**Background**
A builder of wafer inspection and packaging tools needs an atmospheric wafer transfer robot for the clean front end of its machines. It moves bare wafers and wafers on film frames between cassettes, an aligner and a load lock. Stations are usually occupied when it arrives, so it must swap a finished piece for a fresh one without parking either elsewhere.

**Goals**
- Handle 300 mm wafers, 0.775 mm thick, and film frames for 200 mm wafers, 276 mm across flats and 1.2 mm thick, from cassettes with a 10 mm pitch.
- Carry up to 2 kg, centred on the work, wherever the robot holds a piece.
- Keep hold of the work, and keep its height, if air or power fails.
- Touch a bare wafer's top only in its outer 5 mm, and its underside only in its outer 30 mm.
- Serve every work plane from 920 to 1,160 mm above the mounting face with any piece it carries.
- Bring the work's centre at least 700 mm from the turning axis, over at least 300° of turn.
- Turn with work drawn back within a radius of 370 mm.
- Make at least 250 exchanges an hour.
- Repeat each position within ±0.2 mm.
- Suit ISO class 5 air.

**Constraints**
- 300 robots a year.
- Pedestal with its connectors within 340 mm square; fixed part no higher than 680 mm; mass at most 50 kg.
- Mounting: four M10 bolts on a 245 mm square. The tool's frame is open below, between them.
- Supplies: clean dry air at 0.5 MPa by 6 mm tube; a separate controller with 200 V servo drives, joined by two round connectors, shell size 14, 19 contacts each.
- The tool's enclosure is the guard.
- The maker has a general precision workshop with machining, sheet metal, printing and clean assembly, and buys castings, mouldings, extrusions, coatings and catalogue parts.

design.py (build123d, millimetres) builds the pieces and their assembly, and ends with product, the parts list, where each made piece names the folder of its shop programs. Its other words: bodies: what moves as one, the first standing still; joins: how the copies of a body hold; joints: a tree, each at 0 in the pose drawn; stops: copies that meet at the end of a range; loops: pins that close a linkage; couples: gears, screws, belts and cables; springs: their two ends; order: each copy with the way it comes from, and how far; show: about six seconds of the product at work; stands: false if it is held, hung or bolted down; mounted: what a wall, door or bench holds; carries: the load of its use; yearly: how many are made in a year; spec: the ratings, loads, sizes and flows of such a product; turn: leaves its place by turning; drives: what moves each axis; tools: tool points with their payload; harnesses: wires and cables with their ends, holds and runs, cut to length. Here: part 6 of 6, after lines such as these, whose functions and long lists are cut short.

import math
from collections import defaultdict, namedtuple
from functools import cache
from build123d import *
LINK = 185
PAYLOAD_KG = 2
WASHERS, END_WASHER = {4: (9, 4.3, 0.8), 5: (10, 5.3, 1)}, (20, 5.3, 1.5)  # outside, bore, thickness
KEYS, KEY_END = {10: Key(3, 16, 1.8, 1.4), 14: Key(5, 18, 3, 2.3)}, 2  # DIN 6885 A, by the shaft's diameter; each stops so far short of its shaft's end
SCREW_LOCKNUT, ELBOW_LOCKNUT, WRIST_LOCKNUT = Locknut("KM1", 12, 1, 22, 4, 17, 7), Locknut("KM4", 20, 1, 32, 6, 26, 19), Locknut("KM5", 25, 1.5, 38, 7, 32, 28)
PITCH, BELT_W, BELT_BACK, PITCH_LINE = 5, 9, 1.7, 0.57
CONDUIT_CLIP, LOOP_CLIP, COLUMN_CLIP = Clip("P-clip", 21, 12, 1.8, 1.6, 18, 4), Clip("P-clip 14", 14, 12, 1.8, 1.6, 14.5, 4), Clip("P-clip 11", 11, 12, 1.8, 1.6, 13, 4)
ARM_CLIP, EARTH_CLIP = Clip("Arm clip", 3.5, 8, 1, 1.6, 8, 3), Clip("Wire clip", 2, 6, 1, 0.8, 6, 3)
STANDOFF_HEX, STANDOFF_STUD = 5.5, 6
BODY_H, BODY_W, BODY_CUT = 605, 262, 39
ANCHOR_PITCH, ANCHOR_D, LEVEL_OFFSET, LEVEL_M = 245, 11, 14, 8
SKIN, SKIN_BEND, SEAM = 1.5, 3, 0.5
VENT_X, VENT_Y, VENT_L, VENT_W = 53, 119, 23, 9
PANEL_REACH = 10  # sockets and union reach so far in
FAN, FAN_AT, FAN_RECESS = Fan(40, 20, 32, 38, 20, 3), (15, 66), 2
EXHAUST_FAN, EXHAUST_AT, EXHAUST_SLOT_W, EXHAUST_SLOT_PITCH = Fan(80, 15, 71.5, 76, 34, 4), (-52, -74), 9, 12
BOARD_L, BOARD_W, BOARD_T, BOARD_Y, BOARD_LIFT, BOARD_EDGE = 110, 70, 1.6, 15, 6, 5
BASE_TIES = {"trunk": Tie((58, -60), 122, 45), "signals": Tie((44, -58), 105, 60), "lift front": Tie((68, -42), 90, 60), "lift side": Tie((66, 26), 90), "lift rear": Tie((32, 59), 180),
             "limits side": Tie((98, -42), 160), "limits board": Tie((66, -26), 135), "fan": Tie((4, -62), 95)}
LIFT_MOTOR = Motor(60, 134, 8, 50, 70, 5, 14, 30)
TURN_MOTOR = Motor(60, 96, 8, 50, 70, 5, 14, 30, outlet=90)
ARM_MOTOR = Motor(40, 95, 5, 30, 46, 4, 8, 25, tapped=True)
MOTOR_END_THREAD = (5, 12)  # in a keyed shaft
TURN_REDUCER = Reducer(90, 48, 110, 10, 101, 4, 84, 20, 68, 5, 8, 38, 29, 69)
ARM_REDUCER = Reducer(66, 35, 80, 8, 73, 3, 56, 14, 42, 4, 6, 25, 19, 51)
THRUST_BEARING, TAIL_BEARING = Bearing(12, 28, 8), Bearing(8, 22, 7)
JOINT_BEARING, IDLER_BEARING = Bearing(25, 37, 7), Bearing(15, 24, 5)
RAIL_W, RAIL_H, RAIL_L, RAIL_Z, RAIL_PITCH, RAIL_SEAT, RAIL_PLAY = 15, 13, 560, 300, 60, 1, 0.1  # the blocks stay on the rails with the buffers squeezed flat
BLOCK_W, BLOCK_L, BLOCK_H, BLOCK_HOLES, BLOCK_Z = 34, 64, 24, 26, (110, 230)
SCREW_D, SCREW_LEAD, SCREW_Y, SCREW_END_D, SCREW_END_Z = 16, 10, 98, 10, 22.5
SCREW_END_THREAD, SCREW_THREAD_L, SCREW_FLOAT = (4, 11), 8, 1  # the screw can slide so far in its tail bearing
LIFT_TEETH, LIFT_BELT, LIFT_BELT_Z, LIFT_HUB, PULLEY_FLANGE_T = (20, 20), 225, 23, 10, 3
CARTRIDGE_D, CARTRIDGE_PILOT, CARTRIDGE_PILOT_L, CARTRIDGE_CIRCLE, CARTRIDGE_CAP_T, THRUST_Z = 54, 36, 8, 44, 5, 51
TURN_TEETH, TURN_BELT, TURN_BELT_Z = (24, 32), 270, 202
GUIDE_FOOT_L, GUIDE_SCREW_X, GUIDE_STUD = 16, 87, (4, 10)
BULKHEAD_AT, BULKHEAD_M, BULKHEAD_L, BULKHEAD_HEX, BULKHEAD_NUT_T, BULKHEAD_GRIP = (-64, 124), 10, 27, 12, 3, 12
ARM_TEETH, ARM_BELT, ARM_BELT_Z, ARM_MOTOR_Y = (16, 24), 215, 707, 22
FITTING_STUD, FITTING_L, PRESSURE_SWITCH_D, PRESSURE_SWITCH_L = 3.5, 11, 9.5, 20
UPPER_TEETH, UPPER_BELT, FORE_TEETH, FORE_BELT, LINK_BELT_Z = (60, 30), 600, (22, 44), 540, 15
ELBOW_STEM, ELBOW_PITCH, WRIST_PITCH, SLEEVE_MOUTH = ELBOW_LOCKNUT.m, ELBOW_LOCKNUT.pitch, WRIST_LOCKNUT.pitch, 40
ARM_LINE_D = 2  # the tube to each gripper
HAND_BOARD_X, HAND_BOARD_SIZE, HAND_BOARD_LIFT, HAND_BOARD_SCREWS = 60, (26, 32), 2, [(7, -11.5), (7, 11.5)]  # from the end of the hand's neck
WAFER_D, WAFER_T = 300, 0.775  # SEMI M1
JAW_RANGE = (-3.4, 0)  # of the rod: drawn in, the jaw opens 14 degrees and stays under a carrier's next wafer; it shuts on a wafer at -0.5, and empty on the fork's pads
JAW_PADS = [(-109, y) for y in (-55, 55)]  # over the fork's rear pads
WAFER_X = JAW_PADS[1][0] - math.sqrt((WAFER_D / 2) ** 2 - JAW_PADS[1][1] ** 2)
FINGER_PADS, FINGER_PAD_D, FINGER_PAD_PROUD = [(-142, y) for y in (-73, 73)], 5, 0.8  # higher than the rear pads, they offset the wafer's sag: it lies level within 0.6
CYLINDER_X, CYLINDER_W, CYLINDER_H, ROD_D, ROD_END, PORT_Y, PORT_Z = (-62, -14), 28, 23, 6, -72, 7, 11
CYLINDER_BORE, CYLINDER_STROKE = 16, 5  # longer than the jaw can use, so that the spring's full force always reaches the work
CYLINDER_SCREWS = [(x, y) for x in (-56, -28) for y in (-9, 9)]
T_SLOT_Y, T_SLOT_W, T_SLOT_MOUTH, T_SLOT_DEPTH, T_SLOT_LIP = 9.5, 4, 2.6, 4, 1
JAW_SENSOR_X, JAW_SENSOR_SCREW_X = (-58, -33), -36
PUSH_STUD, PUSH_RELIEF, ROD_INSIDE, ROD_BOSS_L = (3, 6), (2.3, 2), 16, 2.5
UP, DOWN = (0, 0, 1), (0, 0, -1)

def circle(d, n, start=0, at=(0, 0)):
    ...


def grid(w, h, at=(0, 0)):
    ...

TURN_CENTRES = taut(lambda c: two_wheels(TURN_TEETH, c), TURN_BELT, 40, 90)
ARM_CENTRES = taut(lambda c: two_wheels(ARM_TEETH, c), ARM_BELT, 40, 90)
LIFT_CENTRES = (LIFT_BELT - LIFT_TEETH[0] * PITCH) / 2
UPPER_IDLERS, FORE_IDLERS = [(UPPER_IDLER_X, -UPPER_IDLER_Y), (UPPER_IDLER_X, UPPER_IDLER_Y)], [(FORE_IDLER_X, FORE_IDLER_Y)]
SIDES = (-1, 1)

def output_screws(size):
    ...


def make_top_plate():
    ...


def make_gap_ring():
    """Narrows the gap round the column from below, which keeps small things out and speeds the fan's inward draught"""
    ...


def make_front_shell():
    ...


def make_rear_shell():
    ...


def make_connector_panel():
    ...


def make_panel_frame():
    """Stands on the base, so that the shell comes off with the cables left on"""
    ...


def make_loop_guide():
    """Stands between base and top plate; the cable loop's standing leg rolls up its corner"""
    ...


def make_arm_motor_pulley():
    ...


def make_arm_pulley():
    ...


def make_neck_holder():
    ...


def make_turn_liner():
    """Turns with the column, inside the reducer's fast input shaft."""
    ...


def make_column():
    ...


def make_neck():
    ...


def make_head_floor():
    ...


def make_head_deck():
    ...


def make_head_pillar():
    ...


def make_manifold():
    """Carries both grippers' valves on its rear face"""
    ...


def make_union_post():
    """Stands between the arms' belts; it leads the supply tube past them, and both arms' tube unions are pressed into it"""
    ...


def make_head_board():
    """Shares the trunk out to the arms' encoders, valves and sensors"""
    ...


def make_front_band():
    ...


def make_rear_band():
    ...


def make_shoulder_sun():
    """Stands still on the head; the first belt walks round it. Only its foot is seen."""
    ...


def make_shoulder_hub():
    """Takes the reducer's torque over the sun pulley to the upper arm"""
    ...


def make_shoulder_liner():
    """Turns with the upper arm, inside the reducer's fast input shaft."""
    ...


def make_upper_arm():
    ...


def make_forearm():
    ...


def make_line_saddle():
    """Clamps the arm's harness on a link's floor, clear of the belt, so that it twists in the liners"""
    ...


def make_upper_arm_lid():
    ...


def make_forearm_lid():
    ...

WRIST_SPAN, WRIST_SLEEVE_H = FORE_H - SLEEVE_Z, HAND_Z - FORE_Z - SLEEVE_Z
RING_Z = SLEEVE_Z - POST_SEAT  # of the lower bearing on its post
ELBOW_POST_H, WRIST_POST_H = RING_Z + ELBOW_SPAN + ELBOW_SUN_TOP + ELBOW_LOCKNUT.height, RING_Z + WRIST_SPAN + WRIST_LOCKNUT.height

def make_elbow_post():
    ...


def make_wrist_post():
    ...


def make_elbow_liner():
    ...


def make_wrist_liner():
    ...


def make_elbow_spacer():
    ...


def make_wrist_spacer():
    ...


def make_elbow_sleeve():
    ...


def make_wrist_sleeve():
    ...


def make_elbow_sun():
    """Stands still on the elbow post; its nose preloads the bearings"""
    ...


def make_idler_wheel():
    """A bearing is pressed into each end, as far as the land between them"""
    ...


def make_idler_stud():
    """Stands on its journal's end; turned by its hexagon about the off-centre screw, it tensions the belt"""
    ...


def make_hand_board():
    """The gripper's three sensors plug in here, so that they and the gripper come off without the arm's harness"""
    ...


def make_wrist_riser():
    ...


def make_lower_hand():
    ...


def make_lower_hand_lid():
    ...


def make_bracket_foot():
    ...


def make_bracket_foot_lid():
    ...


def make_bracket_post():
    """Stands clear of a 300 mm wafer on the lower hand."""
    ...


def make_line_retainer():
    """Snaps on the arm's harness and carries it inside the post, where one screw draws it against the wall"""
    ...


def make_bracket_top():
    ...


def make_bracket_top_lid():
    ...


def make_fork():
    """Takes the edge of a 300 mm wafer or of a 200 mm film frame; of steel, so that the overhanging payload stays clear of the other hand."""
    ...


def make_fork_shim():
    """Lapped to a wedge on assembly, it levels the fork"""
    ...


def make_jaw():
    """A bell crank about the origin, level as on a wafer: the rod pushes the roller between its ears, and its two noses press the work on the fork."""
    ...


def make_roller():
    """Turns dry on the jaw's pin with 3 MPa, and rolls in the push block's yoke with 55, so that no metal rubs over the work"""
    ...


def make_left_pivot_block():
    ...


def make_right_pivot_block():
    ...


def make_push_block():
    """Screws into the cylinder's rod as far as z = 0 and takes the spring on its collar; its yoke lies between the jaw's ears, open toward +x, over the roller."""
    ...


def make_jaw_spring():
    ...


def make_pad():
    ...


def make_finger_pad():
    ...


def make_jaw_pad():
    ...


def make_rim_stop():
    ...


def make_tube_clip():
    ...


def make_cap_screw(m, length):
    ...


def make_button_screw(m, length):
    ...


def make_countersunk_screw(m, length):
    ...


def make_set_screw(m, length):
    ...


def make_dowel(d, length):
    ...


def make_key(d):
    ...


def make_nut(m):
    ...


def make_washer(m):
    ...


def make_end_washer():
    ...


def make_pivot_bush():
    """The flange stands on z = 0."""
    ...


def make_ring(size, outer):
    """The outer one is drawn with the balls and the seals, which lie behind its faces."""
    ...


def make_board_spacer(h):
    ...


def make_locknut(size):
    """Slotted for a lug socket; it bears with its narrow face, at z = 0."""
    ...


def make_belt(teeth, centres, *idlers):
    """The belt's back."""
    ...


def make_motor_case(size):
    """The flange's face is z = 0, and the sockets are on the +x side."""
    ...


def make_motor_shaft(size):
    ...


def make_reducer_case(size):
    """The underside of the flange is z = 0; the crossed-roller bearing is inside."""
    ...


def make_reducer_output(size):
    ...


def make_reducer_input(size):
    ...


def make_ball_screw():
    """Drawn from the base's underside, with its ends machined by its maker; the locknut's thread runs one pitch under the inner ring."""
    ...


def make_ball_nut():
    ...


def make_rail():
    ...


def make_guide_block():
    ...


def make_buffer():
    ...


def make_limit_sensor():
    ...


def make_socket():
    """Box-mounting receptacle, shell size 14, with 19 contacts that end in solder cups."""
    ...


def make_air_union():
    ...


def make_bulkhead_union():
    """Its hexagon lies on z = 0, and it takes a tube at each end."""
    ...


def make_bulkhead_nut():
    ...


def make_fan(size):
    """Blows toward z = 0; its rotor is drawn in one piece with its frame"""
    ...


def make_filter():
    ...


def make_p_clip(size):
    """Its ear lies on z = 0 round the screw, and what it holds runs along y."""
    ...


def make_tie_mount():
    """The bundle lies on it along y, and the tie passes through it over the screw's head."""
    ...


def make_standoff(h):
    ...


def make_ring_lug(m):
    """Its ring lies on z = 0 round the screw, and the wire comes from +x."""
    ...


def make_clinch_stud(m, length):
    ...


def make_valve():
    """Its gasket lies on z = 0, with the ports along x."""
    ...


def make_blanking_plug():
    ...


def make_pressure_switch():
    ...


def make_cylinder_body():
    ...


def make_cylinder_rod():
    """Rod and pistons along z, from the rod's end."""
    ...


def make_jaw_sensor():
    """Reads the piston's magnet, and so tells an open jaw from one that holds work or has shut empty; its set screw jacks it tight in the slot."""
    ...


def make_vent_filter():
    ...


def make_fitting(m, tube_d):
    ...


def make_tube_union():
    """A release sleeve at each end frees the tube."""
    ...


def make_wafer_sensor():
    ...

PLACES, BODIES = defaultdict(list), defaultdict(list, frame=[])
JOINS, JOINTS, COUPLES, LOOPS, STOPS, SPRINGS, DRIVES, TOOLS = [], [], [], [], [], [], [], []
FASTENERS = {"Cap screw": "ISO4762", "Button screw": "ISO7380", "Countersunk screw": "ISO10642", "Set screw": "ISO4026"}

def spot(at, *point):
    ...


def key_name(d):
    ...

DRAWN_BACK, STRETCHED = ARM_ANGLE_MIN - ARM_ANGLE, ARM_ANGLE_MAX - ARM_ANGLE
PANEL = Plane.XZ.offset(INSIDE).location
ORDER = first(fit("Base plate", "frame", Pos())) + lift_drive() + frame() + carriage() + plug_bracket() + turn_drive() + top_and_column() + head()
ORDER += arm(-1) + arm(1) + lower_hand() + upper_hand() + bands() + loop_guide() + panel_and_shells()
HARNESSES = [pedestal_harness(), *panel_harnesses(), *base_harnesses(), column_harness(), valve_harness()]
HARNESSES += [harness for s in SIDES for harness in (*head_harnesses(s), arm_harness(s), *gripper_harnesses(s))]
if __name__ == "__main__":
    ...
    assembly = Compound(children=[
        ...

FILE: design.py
        *[at * make_turn_liner() for at in PLACES["Turn liner"]],  # Turn liner
        *[at * make_top_plate() for at in PLACES["Top plate"]],  # Top plate
        *[at * make_gap_ring() for at in PLACES["Gap ring"]],  # Gap ring
        *[at * make_column() for at in PLACES["Column"]],  # Column
        *[at * make_head_floor() for at in PLACES["Head floor"]],  # Head floor
        *[at * make_head_pillar() for at in PLACES["Head pillar"]],  # Head pillar
        *[at * make_arm_motor_pulley() for at in PLACES["Arm motor pulley"]],  # Arm motor pulley
        *[at * make_neck() for at in PLACES["Neck"]],  # Neck
        *[at * make_neck_holder() for at in PLACES["Neck holder"]],  # Neck holder
        *[at * make_head_board() for at in PLACES["Head board"]],  # Head board
        *[at * make_manifold() for at in PLACES["Manifold"]],  # Manifold
        *[at * make_union_post() for at in PLACES["Union post"]],  # Union post
        *[at * make_head_deck() for at in PLACES["Head deck"]],  # Head deck
        *[at * make_arm_pulley() for at in PLACES["Arm pulley"]],  # Arm pulley
        *[at * make_shoulder_sun() for at in PLACES["Shoulder sun"]],  # Shoulder sun
        *[at * make_front_band() for at in PLACES["Front band"]],  # Front band
        *[at * make_rear_band() for at in PLACES["Rear band"]],  # Rear band
        *[at * make_elbow_post() for at in PLACES["Elbow post"]],  # Elbow post
        *[at * make_elbow_liner() for at in PLACES["Elbow liner"]],  # Elbow liner
        *[at * make_upper_arm() for at in PLACES["Upper arm"]],  # Upper arm
        *[at * make_idler_stud() for at in PLACES["Idler stud"]],  # Idler stud
        *[at * make_idler_wheel() for at in PLACES["Idler wheel"]],  # Idler wheel
        *[at * make_line_saddle() for at in PLACES["Line saddle"]],  # Line saddle
        *[at * make_elbow_sleeve() for at in PLACES["Elbow sleeve"]],  # Elbow sleeve
        *[at * make_elbow_spacer() for at in PLACES["Elbow spacer"]],  # Elbow spacer
        *[at * make_shoulder_hub() for at in PLACES["Shoulder hub"]],  # Shoulder hub
        *[at * make_shoulder_liner() for at in PLACES["Shoulder liner"]],  # Shoulder liner
        *[at * make_upper_arm_lid() for at in PLACES["Upper arm lid"]],  # Upper arm lid
        *[at * make_wrist_post() for at in PLACES["Wrist post"]],  # Wrist post
        *[at * make_wrist_liner() for at in PLACES["Wrist liner"]],  # Wrist liner
        *[at * make_forearm() for at in PLACES["Forearm"]],  # Forearm

        *[at * make_elbow_sun() for at in PLACES["Elbow sun"]],  # Elbow sun
        *[at * make_wrist_sleeve() for at in PLACES["Wrist sleeve"]],  # Wrist sleeve
        *[at * make_wrist_spacer() for at in PLACES["Wrist spacer"]],  # Wrist spacer
        *[at * make_forearm_lid() for at in PLACES["Forearm lid"]],  # Forearm lid
        *[at * make_wrist_riser() for at in PLACES["Wrist riser"]],  # Wrist riser
        *[at * make_lower_hand() for at in PLACES["Lower hand"]],  # Lower hand
        *[at * make_fork() for at in PLACES["Fork"]],  # Fork
        *[at * make_fork_shim() for at in PLACES["Fork shim"]],  # Fork shim
        *[at * make_pad() for at in PLACES["Pad"]],  # Pad
        *[at * make_finger_pad() for at in PLACES["Finger pad"]],  # Finger pad
        *[at * make_rim_stop() for at in PLACES["Rim stop"]],  # Rim stop
        *[at * make_jaw_pad() for at in PLACES["Jaw pad"]],  # Jaw pad
        *[at * make_left_pivot_block() for at in PLACES["Left pivot block"]],  # Left pivot block
        *[at * make_right_pivot_block() for at in PLACES["Right pivot block"]],  # Right pivot block
        *[at * make_jaw() for at in PLACES["Jaw"]],  # Jaw
        *[at * make_roller() for at in PLACES["Roller"]],  # Roller
        *[at * make_push_block() for at in PLACES["Push block"]],  # Push block
        *[at * make_jaw_spring() for at in PLACES["Jaw spring"]],  # Jaw spring
        *[at * make_tube_clip() for at in PLACES["Tube clip"]],  # Tube clip
        *[at * make_hand_board() for at in PLACES["Hand board"]],  # Hand board
        *[at * make_lower_hand_lid() for at in PLACES["Lower hand lid"]],  # Lower hand lid
        *[at * make_bracket_foot() for at in PLACES["Bracket foot"]],  # Bracket foot
        *[at * make_bracket_post() for at in PLACES["Bracket post"]],  # Bracket post
        *[at * make_line_retainer() for at in PLACES["Line retainer"]],  # Line retainer
        *[at * make_bracket_foot_lid() for at in PLACES["Bracket foot lid"]],  # Bracket foot lid
        *[at * make_bracket_top() for at in PLACES["Bracket top"]],  # Bracket top
        *[at * make_bracket_top_lid() for at in PLACES["Bracket top lid"]],  # Bracket top lid
        *[at * make_loop_guide() for at in PLACES["Loop guide"]],  # Loop guide
        *[at * make_panel_frame() for at in PLACES["Panel frame"]],  # Panel frame
        *[at * make_connector_panel() for at in PLACES["Connector panel"]],  # Connector panel
        *[at * make_front_shell() for at in PLACES["Front shell"]],  # Front shell
        *[at * make_rear_shell() for at in PLACES["Rear shell"]],  # Rear shell
        *[at * make_ball_screw() for at in PLACES["Ball screw"]],  # Ball screw
        *[at * make_ball_nut() for at in PLACES["Ball nut"]],  # Ball nut
        *[at * make_ring(THRUST_BEARING, outer=False) for at in PLACES["Thrust bearing inner ring"]],  # Thrust bearing inner ring
        *[at * make_ring(THRUST_BEARING, outer=True) for at in PLACES["Thrust bearing outer ring"]],  # Thrust bearing outer ring
        *[at * make_locknut(SCREW_LOCKNUT) for at in PLACES["Screw locknut"]],  # Screw locknut
        *[at * make_motor_case(LIFT_MOTOR) for at in PLACES["Lift motor case"]],  # Lift motor case
        *[at * make_motor_shaft(LIFT_MOTOR) for at in PLACES["Lift motor shaft"]],  # Lift motor shaft
        *[at * make_belt(LIFT_TEETH, LIFT_CENTRES) for at in PLACES["Lift belt"]],  # Lift belt
        *[at * make_key(SCREW_END_D) for at in PLACES["Key 3x16"]],  # Key 3x16
        *[at * make_key(LIFT_MOTOR.shaft) for at in PLACES["Key 5x18"]],  # Key 5x18
        *[at * make_end_washer() for at in PLACES["Shaft end washer"]],  # Shaft end washer
        *[at * make_rail() for at in PLACES["Rail"]],  # Rail
        *[at * make_guide_block() for at in PLACES["Guide block"]],  # Guide block
        *[at * make_limit_sensor() for at in PLACES["Limit sensor"]],  # Limit sensor
        *[at * make_buffer() for at in PLACES["Buffer"]],  # Buffer
        *[at * make_board_spacer(BOARD_LIFT) for at in PLACES["Board spacer 6"]],  # Board spacer 6
        *[at * make_board_spacer(HAND_BOARD_LIFT) for at in PLACES["Board spacer 2"]],  # Board spacer 2
        *[at * make_reducer_input(TURN_REDUCER) for at in PLACES["Turn reducer input"]],  # Turn reducer input
        *[at * make_reducer_output(TURN_REDUCER) for at in PLACES["Turn reducer output"]],  # Turn reducer output
        *[at * make_reducer_case(TURN_REDUCER) for at in PLACES["Turn reducer case"]],  # Turn reducer case
        *[at * make_motor_case(TURN_MOTOR) for at in PLACES["Turn motor case"]],  # Turn motor case
        *[at * make_motor_shaft(TURN_MOTOR) for at in PLACES["Turn motor shaft"]],  # Turn motor shaft
        *[at * make_belt(TURN_TEETH, TURN_CENTRES) for at in PLACES["Turn belt"]],  # Turn belt
        *[at * make_ring(TAIL_BEARING, outer=False) for at in PLACES["Tail bearing inner ring"]],  # Tail bearing inner ring
        *[at * make_ring(TAIL_BEARING, outer=True) for at in PLACES["Tail bearing outer ring"]],  # Tail bearing outer ring
        *[at * make_motor_case(ARM_MOTOR) for at in PLACES["Arm motor case"]],  # Arm motor case
        *[at * make_motor_shaft(ARM_MOTOR) for at in PLACES["Arm motor shaft"]],  # Arm motor shaft
        *[at * make_valve() for at in PLACES["Valve"]],  # Valve
        *[at * make_pressure_switch() for at in PLACES["Pressure switch"]],  # Pressure switch
        *[at * make_blanking_plug() for at in PLACES["Blanking plug"]],  # Blanking plug
        *[at * make_fitting(5, 4) for at in PLACES["Inlet fitting"]],  # Inlet fitting
        *[at * make_fitting(3, ARM_LINE_D) for at in PLACES["Tube fitting"]],  # Tube fitting
        *[at * make_tube_union() for at in PLACES["Tube union"]],  # Tube union
        *[at * make_reducer_input(ARM_REDUCER) for at in PLACES["Arm reducer input"]],  # Arm reducer input
        *[at * make_reducer_output(ARM_REDUCER) for at in PLACES["Arm reducer output"]],  # Arm reducer output
        *[at * make_reducer_case(ARM_REDUCER) for at in PLACES["Arm reducer case"]],  # Arm reducer case
        *[at * make_belt(ARM_TEETH, ARM_CENTRES) for at in PLACES["Arm belt"]],  # Arm belt
        *[at * make_ring(IDLER_BEARING, outer=False) for at in PLACES["Idler bearing inner ring"]],  # Idler bearing inner ring
        *[at * make_ring(IDLER_BEARING, outer=True) for at in PLACES["Idler bearing outer ring"]],  # Idler bearing outer ring
        *[at * make_ring(JOINT_BEARING, outer=False) for at in PLACES["Joint bearing inner ring"]],  # Joint bearing inner ring
        *[at * make_ring(JOINT_BEARING, outer=True) for at in PLACES["Joint bearing outer ring"]],  # Joint bearing outer ring
        *[at * make_belt(UPPER_TEETH, LINK, *UPPER_IDLERS) for at in PLACES["Upper arm belt"]],  # Upper arm belt
        *[at * make_locknut(ELBOW_LOCKNUT) for at in PLACES["Elbow locknut"]],  # Elbow locknut
        *[at * make_locknut(WRIST_LOCKNUT) for at in PLACES["Wrist locknut"]],  # Wrist locknut
        *[at * make_belt(FORE_TEETH, LINK, *FORE_IDLERS) for at in PLACES["Forearm belt"]],  # Forearm belt
        *[at * make_cylinder_body() for at in PLACES["Cylinder body"]],  # Cylinder body
        *[at * make_cylinder_rod() for at in PLACES["Cylinder rod"]],  # Cylinder rod
        *[at * make_pivot_bush() for at in PLACES["Pivot bush"]],  # Pivot bush
        *[at * make_fitting(3, ARM_LINE_D) for at in PLACES["Speed fitting"]],  # Speed fitting
        *[at * make_vent_filter() for at in PLACES["Vent filter"]],  # Vent filter
        *[at * make_jaw_sensor() for at in PLACES["Jaw sensor"]],  # Jaw sensor
        *[at * make_wafer_sensor() for at in PLACES["Wafer sensor"]],  # Wafer sensor
        *[at * make_socket() for at in PLACES["Motor socket"]],  # Motor socket
        *[at * make_socket() for at in PLACES["Signal socket"]],  # Signal socket
        *[at * make_air_union() for at in PLACES["Air union"]],  # Air union
        *[at * make_bulkhead_union() for at in PLACES["Bulkhead union"]],  # Bulkhead union
        *[at * make_bulkhead_nut() for at in PLACES["Bulkhead nut"]],  # Bulkhead nut
        *[at * make_fan(FAN) for at in PLACES["Fan"]],  # Fan
        *[at * make_fan(EXHAUST_FAN) for at in PLACES["Exhaust fan"]],  # Exhaust fan
        *[at * make_filter() for at in PLACES["Filter"]],  # Filter
        *[at * make_p_clip(CONDUIT_CLIP) for at in PLACES["P-clip"]],  # P-clip
        *[at * make_p_clip(LOOP_CLIP) for at in PLACES["P-clip 14"]],  # P-clip 14
        *[at * make_p_clip(COLUMN_CLIP) for at in PLACES["P-clip 11"]],  # P-clip 11
        *[at * make_p_clip(ARM_CLIP) for at in PLACES["Arm clip"]],  # Arm clip
        *[at * make_tie_mount() for at in PLACES["Tie mount"]],  # Tie mount
        *[at * make_tie_mount() for at in PLACES["Screen saddle"]],  # Screen saddle
        *[at * make_standoff(45) for at in PLACES["Standoff 45"]],  # Standoff 45
        *[at * make_standoff(60) for at in PLACES["Standoff 60"]],  # Standoff 60
        *[at * make_p_clip(EARTH_CLIP) for at in PLACES["Wire clip"]],  # Wire clip
        *[at * make_ring_lug(3) for at in PLACES["Ring lug M3"]],  # Ring lug M3
        *[at * make_ring_lug(4) for at in PLACES["Ring lug M4"]],  # Ring lug M4
        *[at * make_nut(4) for at in PLACES["Lug nut"]],  # Lug nut
        *[at * make_clinch_stud(*GUIDE_STUD) for at in PLACES["Clinch stud"]],  # Clinch stud
        *[at * make_nut(4) for at in PLACES["Clip nut"]],  # Clip nut
        *[at * make_nut(3) for at in PLACES["Earth nut"]],  # Earth nut
        *[at * make_washer(4) for at in PLACES["Washer M4"]],  # Washer M4
        *[at * make_washer(5) for at in PLACES["Washer M5"]],  # Washer M5
        *[at * make_button_screw(3, 8) for at in PLACES["Button screw M3x8"]],  # Button screw M3x8
        *[at * make_button_screw(3, 10) for at in PLACES["Button screw M3x10"]],  # Button screw M3x10
        *[at * make_button_screw(3, 12) for at in PLACES["Button screw M3x12"]],  # Button screw M3x12
        *[at * make_button_screw(3, 16) for at in PLACES["Button screw M3x16"]],  # Button screw M3x16
        *[at * make_button_screw(4, 8) for at in PLACES["Button screw M4x8"]],  # Button screw M4x8
        *[at * make_button_screw(4, 20) for at in PLACES["Button screw M4x20"]],  # Button screw M4x20
        *[at * make_cap_screw(2, 20) for at in PLACES["Cap screw M2x20"]],  # Cap screw M2x20
        *[at * make_cap_screw(3, 10) for at in PLACES["Cap screw M3x10"]],  # Cap screw M3x10
        *[at * make_cap_screw(3, 14) for at in PLACES["Cap screw M3x14"]],  # Cap screw M3x14
        *[at * make_cap_screw(3, 16) for at in PLACES["Cap screw M3x16"]],  # Cap screw M3x16
        *[at * make_cap_screw(3, 25) for at in PLACES["Cap screw M3x25"]],  # Cap screw M3x25
        *[at * make_cap_screw(4, 12) for at in PLACES["Cap screw M4x12"]],  # Cap screw M4x12
        *[at * make_cap_screw(4, 16) for at in PLACES["Cap screw M4x16"]],  # Cap screw M4x16
        *[at * make_cap_screw(4, 20) for at in PLACES["Cap screw M4x20"]],  # Cap screw M4x20
        *[at * make_cap_screw(4, 25) for at in PLACES["Cap screw M4x25"]],  # Cap screw M4x25
        *[at * make_cap_screw(4, 30) for at in PLACES["Cap screw M4x30"]],  # Cap screw M4x30
        *[at * make_cap_screw(4, 40) for at in PLACES["Cap screw M4x40"]],  # Cap screw M4x40
        *[at * make_cap_screw(4, 45) for at in PLACES["Cap screw M4x45"]],  # Cap screw M4x45
        *[at * make_cap_screw(5, 10) for at in PLACES["Cap screw M5x10"]],  # Cap screw M5x10
        *[at * make_cap_screw(5, 16) for at in PLACES["Cap screw M5x16"]],  # Cap screw M5x16
        *[at * make_cap_screw(5, 20) for at in PLACES["Cap screw M5x20"]],  # Cap screw M5x20
        *[at * make_cap_screw(5, 25) for at in PLACES["Cap screw M5x25"]],  # Cap screw M5x25
        *[at * make_cap_screw(8, 20) for at in PLACES["Cap screw M8x20"]],  # Cap screw M8x20
        *[at * make_cap_screw(8, 25) for at in PLACES["Cap screw M8x25"]],  # Cap screw M8x25
        *[at * make_countersunk_screw(3, 10) for at in PLACES["Countersunk screw M3x10"]],  # Countersunk screw M3x10
        *[at * make_countersunk_screw(3, 12) for at in PLACES["Countersunk screw M3x12"]],  # Countersunk screw M3x12
        *[at * make_countersunk_screw(4, 10) for at in PLACES["Countersunk screw M4x10"]],  # Countersunk screw M4x10
        *[at * make_countersunk_screw(4, 12) for at in PLACES["Countersunk screw M4x12"]],  # Countersunk screw M4x12
        *[at * make_dowel(3, 16) for at in PLACES["Dowel 3x16"]],  # Dowel 3x16
        *[at * make_dowel(3, 20) for at in PLACES["Dowel 3x20"]],  # Dowel 3x20
        *[at * make_dowel(5, 20) for at in PLACES["Dowel 5x20"]],  # Dowel 5x20
        *[at * make_dowel(6, 12) for at in PLACES["Dowel 6x12"]],  # Dowel 6x12
        *[at * make_dowel(6, 14) for at in PLACES["Dowel 6x14"]],  # Dowel 6x14
        *[at * make_dowel(8, 16) for at in PLACES["Dowel 8x16"]],  # Dowel 8x16
        *[at * make_set_screw(2, 4) for at in PLACES["Set screw M2x4"]],  # Set screw M2x4
        *[at * make_set_screw(3, 8) for at in PLACES["Set screw M3x8"]],  # Set screw M3x8
        *[at * make_set_screw(4, 4) for at in PLACES["Set screw M4x4"]],  # Set screw M4x4
    ])


# ======================================================================== product

BAR, SHEET, STAINLESS = "aluminium 6061-T6", "aluminium 5052-H32", "stainless steel 303"
BRIGHT, PLAIN = "polished aluminium", "aluminium"


def made(material, finish, *names, **more):
    return {name: {"folder": name.lower().replace(" ", "_"), "material": material, "finish": finish, **more} for name in names}


def thread(m, start, end, male=False, pitch=None):
    return {"male": male, "d": m, "pitch": pitch or {2: 0.4, 3: 0.5, 4: 0.7, 5: 0.8}[m], "from": list(start), "to": list(end)}


def tapped(m, points, z0, z1):
    return [thread(m, (x, y, z0), (x, y, z1)) for x, y in points]


def post_thread(m, pitch, start, top):
    return [thread(m, (0, 0, start - pitch), (0, 0, top), True, pitch)]


def bought(name, grams, finish="steel", material="steel", **more):
    return {"bought": name, "grams": grams, "finish": finish, "material": material, **more}


def bought_motor(piece, name, grams, shaft, size):
    (m, depth), end = MOTOR_END_THREAD, size.shaft_l
    flange = {"threads": tapped(size.bolt, circle(size.circle, 4, 45), 0, -size.flange_t)} if size.tapped else {}
    centre = {"threads": tapped(m, [(0, 0)], end, end - depth)} if size.shaft in KEYS else {}
    return {f"{piece} motor case": bought(name, grams - shaft, "black paint", **flange), f"{piece} motor shaft": bought(name, shaft, **centre)}


def bought_reducer(piece, name, grams, size):
    holes = tapped(size.output_bolt, output_screws(size), size.top, size.top - 2.5 * size.output_bolt - 1)
    return {f"{piece} reducer case": bought(name, 0.69 * grams), f"{piece} reducer output": bought(name, 0.22 * grams, threads=holes), f"{piece} reducer input": bought(name, 0.09 * grams)}


def bought_belt(length):
    return bought(f"toothed belt {length}-5M-{BELT_W}, corded polyurethane", round(0.035 * length), "black rubber", "rubber PU")


def bought_fitting(name, m, grams):
    return bought(name, grams, "nickel", "brass", threads=[thread(m, (0, 0, 0), (0, 0, -FITTING_STUD), True)])


def bought_locknut(size):
    return bought(f"slotted locknut {size.name}, M{size.m}x{size.pitch}", size.grams, threads=[thread(size.m, (0, 0, 0), (0, 0, size.height), pitch=size.pitch)])


BALL_SCREW, CYLINDER = "ball screw 16x10 with flanged nut, ends machined", f"compact tandem air cylinder, two pistons, with magnet, bore {CYLINDER_BORE}, stroke {CYLINDER_STROKE}"
PIECES = {
    **made(BAR, BRIGHT, "Base plate", "Top plate", "Column", "Neck", "Head floor", "Head deck", "Shoulder sun", "Upper arm", "Forearm", "Elbow sleeve", "Wrist sleeve",
           "Wrist riser", "Lower hand", "Bracket foot", "Bracket post", "Bracket top", "Jaw", "Left pivot block", "Right pivot block"),
    **made(SHEET, BRIGHT, "Front shell", "Rear shell", "Connector panel", "Front band", "Rear band", "Upper arm lid", "Forearm lid", "Lower hand lid", "Bracket foot lid", "Bracket top lid"),
    **made(BAR, PLAIN, "Upright", "Corner post", "Panel frame", "Lift housing", "Screw housing", "Bearing cap", "Carriage deck", "Carriage web", "Left cheek", "Right cheek",
           "Motor plate", "Motor pillar", "Turn stop", "Column foot", "Head pillar", "Shoulder hub", "Elbow sun", "Loop bracket", "Web holder", "Neck holder", "Manifold",
           "Lift motor pulley", "Screw pulley", "Pulley flange", "Turn motor pulley", "Turn pulley", "Arm motor pulley", "Arm pulley", "Idler wheel"),
    **made(SHEET, PLAIN, "Loop guide", "Plug bracket"),
    **made(STAINLESS, "stainless steel", "Elbow post", threads=post_thread(ELBOW_STEM, ELBOW_PITCH, ELBOW_POST_H - ELBOW_LOCKNUT.height, ELBOW_POST_H)),
    **made(STAINLESS, "stainless steel", "Wrist post", threads=post_thread(JOINT_BEARING.bore, WRIST_PITCH, RING_Z + WRIST_SPAN, WRIST_POST_H)),
    **made(STAINLESS, "stainless steel", "Push block", threads=[thread(PUSH_STUD[0], (0, 0, -PUSH_RELIEF[1]), (0, 0, -PUSH_STUD[1]), True)]),
    **made(STAINLESS, "stainless steel", "Idler stud", "Elbow spacer", "Wrist spacer"),
    **made("stainless steel 304", "polished stainless steel", "Fork"),
    **made("stainless steel 304", "stainless steel", "Fork shim", "Block shim", "Jaw spring"),
    **made("mild steel S235", "nickel", "Limit dog"),
    **made("PEEK", "#b8ab94 plastic", "Pad", "Finger pad", "Jaw pad", "Rim stop", "Roller"),
    **made("acetal (POM)", "grey plastic", "Tube clip", "Union post", "Line saddle", "Line retainer",
           "Turn liner", "Shoulder liner", "Elbow liner", "Wrist liner"),
    **made("acetal (POM)", "black plastic", "Gap ring"),
    **made("FR4", "green plastic", "Interface board", "Head board", "Hand board"),
    **bought_motor("Lift", "AC servo motor 200 V 400 W 1.27 N m, frame 60, keyed shaft, with 24 V brake and absolute encoder", 1600, 70, LIFT_MOTOR),
    **bought_motor("Turn", "AC servo motor 200 V 200 W 0.64 N m, frame 60, keyed shaft, with absolute encoder", 850, 70, TURN_MOTOR),
    **bought_motor("Arm", "AC servo motor 200 V 100 W 0.32 N m, frame 40, tapped flange, with absolute encoder", 450, 20, ARM_MOTOR),
    **bought_reducer("Turn", "hollow strain wave reducer size 25, 50:1, with crossed-roller bearing", 2100, TURN_REDUCER),
    **bought_reducer("Arm", "hollow strain wave reducer size 17, 50:1, with crossed-roller bearing", 1000, ARM_REDUCER),
    "Ball screw": bought(BALL_SCREW, 780, threads=[thread(SCREW_LOCKNUT.m, (0, 0, THRUST_Z - SCREW_THREAD_L), (0, 0, THRUST_Z + SCREW_LOCKNUT.pitch), True, SCREW_LOCKNUT.pitch)]
                         + tapped(SCREW_END_THREAD[0], [(0, 0)], SCREW_END_Z, SCREW_END_Z + SCREW_END_THREAD[1])),
    **{key_name(d): bought(f"parallel key DIN 6885 A {w}x{w}x{length}", round(0.0074 * w * w * length, 1)) for d, (w, length, *_) in KEYS.items()},
    "Shaft end washer": bought("large washer 5.3x20x1.5", 3.4, "stainless steel", "stainless steel 304"),
    "Ball nut": bought(BALL_SCREW, 190),
    "Rail": bought(f"profile rail size {RAIL_W}, {RAIL_L} long", 715),
    "Guide block": bought("ball guide block size 15, sealed", 190, threads=tapped(4, grid(BLOCK_HOLES, BLOCK_HOLES), BLOCK_H, BLOCK_H - 6)),
    **{f"Thrust bearing {ring} ring": bought("angular contact ball bearing 7001, 12x28x8, of a pair matched back to back for light preload", grams) for ring, grams in (("inner", 7), ("outer", 16))},
    **{f"{name} {ring} ring": {"bought": f"BEARING {number}"} for name, number in (("Tail bearing", 608), ("Joint bearing", 6805), ("Idler bearing", 6802)) for ring in ("inner", "outer")},
    "Screw locknut": bought_locknut(SCREW_LOCKNUT),
    "Elbow locknut": bought_locknut(ELBOW_LOCKNUT),
    "Wrist locknut": bought_locknut(WRIST_LOCKNUT),
    "Lift belt": bought_belt(LIFT_BELT), "Turn belt": bought_belt(TURN_BELT), "Arm belt": bought_belt(ARM_BELT),
    "Upper arm belt": bought_belt(UPPER_BELT), "Forearm belt": bought_belt(FORE_BELT),
    "Buffer": bought("rubber buffer 15x10 with M4 stud", 5, "black rubber", "rubber", threads=[thread(4, (0, 0, 0), (0, 0, -8), True)]),
    "Limit sensor": bought("flat inductive sensor 24 V, normally closed", 12, "black plastic", "PBT-GF30"),
    "Wafer sensor": bought("reflective laser sensor 24 V, in a metal case", 14, "nickel", "aluminium"),
    "Jaw sensor": bought("magnetic position sensor for a cylinder's slot, 24 V, output 0 to 10 V over 10 mm", 3, "black plastic", "PBT-GF30",
                         threads=tapped(2, [(JAW_SENSOR_SCREW_X, -T_SLOT_Y)], CYLINDER_H, CYLINDER_H - T_SLOT_DEPTH)),
    "Motor socket": bought("circular box receptacle, shell 14, 19 contacts, for motors and brake, 250 V 5 A", 30, "nickel", "aluminium"),
    "Signal socket": bought("circular box receptacle, shell 14, 19 contacts, keyed differently, for encoders and signals, 24 V", 30, "nickel", "aluminium"),
    "Air union": bought("push-in bulkhead union, 6 mm tube outside, 4 inside, M10x1", 14, "nickel", "brass", threads=[thread(10, (0, 0, 0), (0, 0, -PANEL_REACH), True, 1)]),
    "Bulkhead union": bought("push-in bulkhead union for 4 mm tube, M10x1", 11, "nickel", "brass", threads=[thread(BULKHEAD_M, (0, 0, 0), (0, 0, -BULKHEAD_L / 2), True, 1)]),
    "Bulkhead nut": bought("thin nut M10x1 for a bulkhead union", 1.2, "nickel", "brass", threads=[thread(BULKHEAD_M, (0, 0, 0), (0, 0, BULKHEAD_NUT_T), pitch=1)]),
    "Speed fitting": bought_fitting("push-in fitting with throttle, M3 to 2 mm tube", 3, 2),
    "Vent filter": bought_fitting("sintered vent filter M3", 3, 1),
    "Tube fitting": bought_fitting("push-in fitting, M3 to 2 mm tube", 3, 2),
    "Tube union": bought("push-in straight union for 2 mm tube", 0.6, "white plastic", "PBT-GF30"),
    "Inlet fitting": bought_fitting("push-in fitting, M5 to 4 mm tube", 5, 4),
    "Blanking plug": bought_fitting("blanking plug M5 with sealing ring", 5, 1.5),
    "Pressure switch": bought_fitting("miniature pressure switch M5, 24 V, opens under 0.45 MPa", 5, 9),
    "Fan": bought("fan 40x40x20, 24 V 2 W", 30, "black plastic", "PBT-GF30"),
    "Exhaust fan": bought("fan 80x80x15, 24 V 4 W, 85 m3/h", 65, "black plastic", "PBT-GF30"),
    "Filter": bought("filter pad 45x45x3, open-cell foam", 0.2, "white plastic", "foam"),
    "Valve": bought("3/2 solenoid valve, normally closed, with gasket, 10 wide, 24 V 0.4 W", 22, "grey plastic", "aluminium"),
    **{clip.piece: bought(f"rubber-lined P-clip {clip.bore}, band 12, for M4", grams, "black rubber", "stainless steel 304") for clip, grams in ((CONDUIT_CLIP, 8), (LOOP_CLIP, 6), (COLUMN_CLIP, 5))},
    **{clip.piece: bought(f"nylon cable clip {clip.bore}, for M3", grams, "white plastic", "PA6") for clip, grams in ((ARM_CLIP, 0.3), (EARTH_CLIP, 0.1))},
    "Tie mount": bought("nylon saddle mount for cable ties of 2.5, for M3", 0.4, "white plastic", "PA6"),
    "Screen saddle": bought("bare aluminium saddle mount for cable ties of 2.5, for M3", 1, "aluminium", "aluminium"),
    **{f"Standoff {h}": bought(f"hexagon standoff M3x{h}, stud and thread", 0.2 * h, "nickel", threads=[thread(3, (0, 0, 0), (0, 0, -STANDOFF_STUD), True)] + tapped(3, [(0, 0)], h, h - 9))
       for *_, h in BASE_TIES.values() if h},
    **{f"Ring lug M{m}": bought(f"crimped ring lug M{m} for 1 mm2, tinned", 0.6, "tin", "copper") for m in (3, 4)},
    "Clinch stud": {"bought": "STUD M4x10", "finish": "stainless steel"},
    "Cylinder body": bought(CYLINDER, 75, "aluminium", "aluminium", threads=tapped(3, CYLINDER_SCREWS, 0, 7.5)
                            + [thread(3, (CYLINDER_X[1], s * PORT_Y, PORT_Z), (CYLINDER_X[1] - 5, s * PORT_Y, PORT_Z)) for s in SIDES]),
    "Cylinder rod": bought(CYLINDER, 16, threads=tapped(3, [(0, 0)], 0, PUSH_STUD[1] + 2)),
    **{f"Board spacer {h}": bought(f"nylon spacer 6x3.2x{h}", round(0.03 * h, 1), "white plastic", "PA6") for h in (BOARD_LIFT, HAND_BOARD_LIFT)},
    "Pivot bush": bought("flanged polymer plain bearing 3x4.5x5, dry running", 0.1, "grey plastic", "PA6"),
    "Earth nut": {"bought": "ISO10511 M3", "finish": "stainless steel"},
    **{name: {"bought": "ISO10511 M4", "finish": "stainless steel"} for name in ("Clip nut", "Lug nut")},
    **{f"Washer M{m}": {"bought": f"ISO7089 M{m}", "finish": "stainless steel"} for m in WASHERS},
    **{name: {"bought": "ISO2338 " + name.split()[1]} for name in PLACES if name.startswith("Dowel")},
    **{name: {"bought": f"{standard} {name.split()[-1]}", "finish": "stainless steel"} for name in PLACES for kind, standard in FASTENERS.items() if name.startswith(kind)},
}

# What the payload asks of a gripper: it tips about the finger pads, and the jaw's pads hold its rim down.
TIPPING = round(10 * PAYLOAD_KG * (FINGER_PADS[0][0] - WAFER_X) / (JAW_PADS[0][0] - FINGER_PADS[0][0]))
GRIP_LOADS = [{"on": f"{piece}-{k}", "newtons": newtons / 2, "way": list(way)}
              for piece, newtons, way in (("Finger pad", TIPPING + 10 * PAYLOAD_KG, DOWN), ("Jaw pad", TIPPING, UP)) for k in range(1, len(PLACES[piece]) + 1)]

product = {
    "name": "Dual-arm atmospheric wafer transfer robot",
    "yearly": 300,
    "pieces": PIECES,
    "bodies": dict(BODIES),
    "joins": JOINS,
    "joints": JOINTS,
    "couples": COUPLES,
    "loops": LOOPS,
    "stops": STOPS,
    "springs": SPRINGS,
    "drives": DRIVES,
    "tools": TOOLS,
    "carries": [{"on": [tool["on"]], "newtons": 10 * PAYLOAD_KG} for tool in TOOLS],
    "harnesses": HARNESSES,
    "order": ORDER,
    "stands": False,
    "mounted": ["Base plate-1"],
    "show": [
        {"move": {"lower shoulder": DRAWN_BACK, "upper shoulder": DRAWN_BACK, "lower clamp": JAW_RANGE[0]}, "seconds": 0.7},
        {"move": {"turn": 90, "lift": 220}, "seconds": 1},
        {"move": {"lower shoulder": STRETCHED}, "seconds": 0.8},
        {"move": {"lift": 223, "lower clamp": JAW_RANGE[1]}, "seconds": 0.3},
        {"move": {"lower shoulder": DRAWN_BACK, "upper shoulder": STRETCHED, "lift": 193}, "seconds": 1},
        {"move": {"lift": 190, "upper clamp": JAW_RANGE[0]}, "seconds": 0.3},
        {"move": {"upper shoulder": DRAWN_BACK}, "seconds": 0.8},
        {"move": {"turn": 0, "lift": 0, "upper clamp": JAW_RANGE[1]}, "seconds": 1},
        {"move": {"lower shoulder": 0, "upper shoulder": 0}, "seconds": 0.6},
    ],
    "spec": {"grams": 40000, "wafer": WAFER_D, "range_c": [15, 35], "bar": 5, "watts": 800, "volts": 200, "loads": GRIP_LOADS,
             "mates": [["Base plate-1", f"holes {ANCHOR_PITCH}"], ["Air union-1", "push-in 6"]]
             + [[f"{name} socket-1", "circular shell 14"] for name in ("Motor", "Signal")] + [[tool["on"], "end effector 300"] for tool in TOOLS],
             # The fans' draught, from a slot in the top plate to the grille and to the base's slots; the compressed air runs in the harnesses' tubes.
             "flows": [{"of": "air", "bar": 0, "in": [-VENT_X, -VENT_Y, BODY_H - 1], "out": out, "bore": 3}
                       for out in (spot(PANEL, FAN_AT[0] + 10, FAN_AT[1] + 4, SKIN / 2), [EXHAUST_AT[0], EXHAUST_AT[1] + 2.5 * EXHAUST_SLOT_PITCH, 1])]},
}
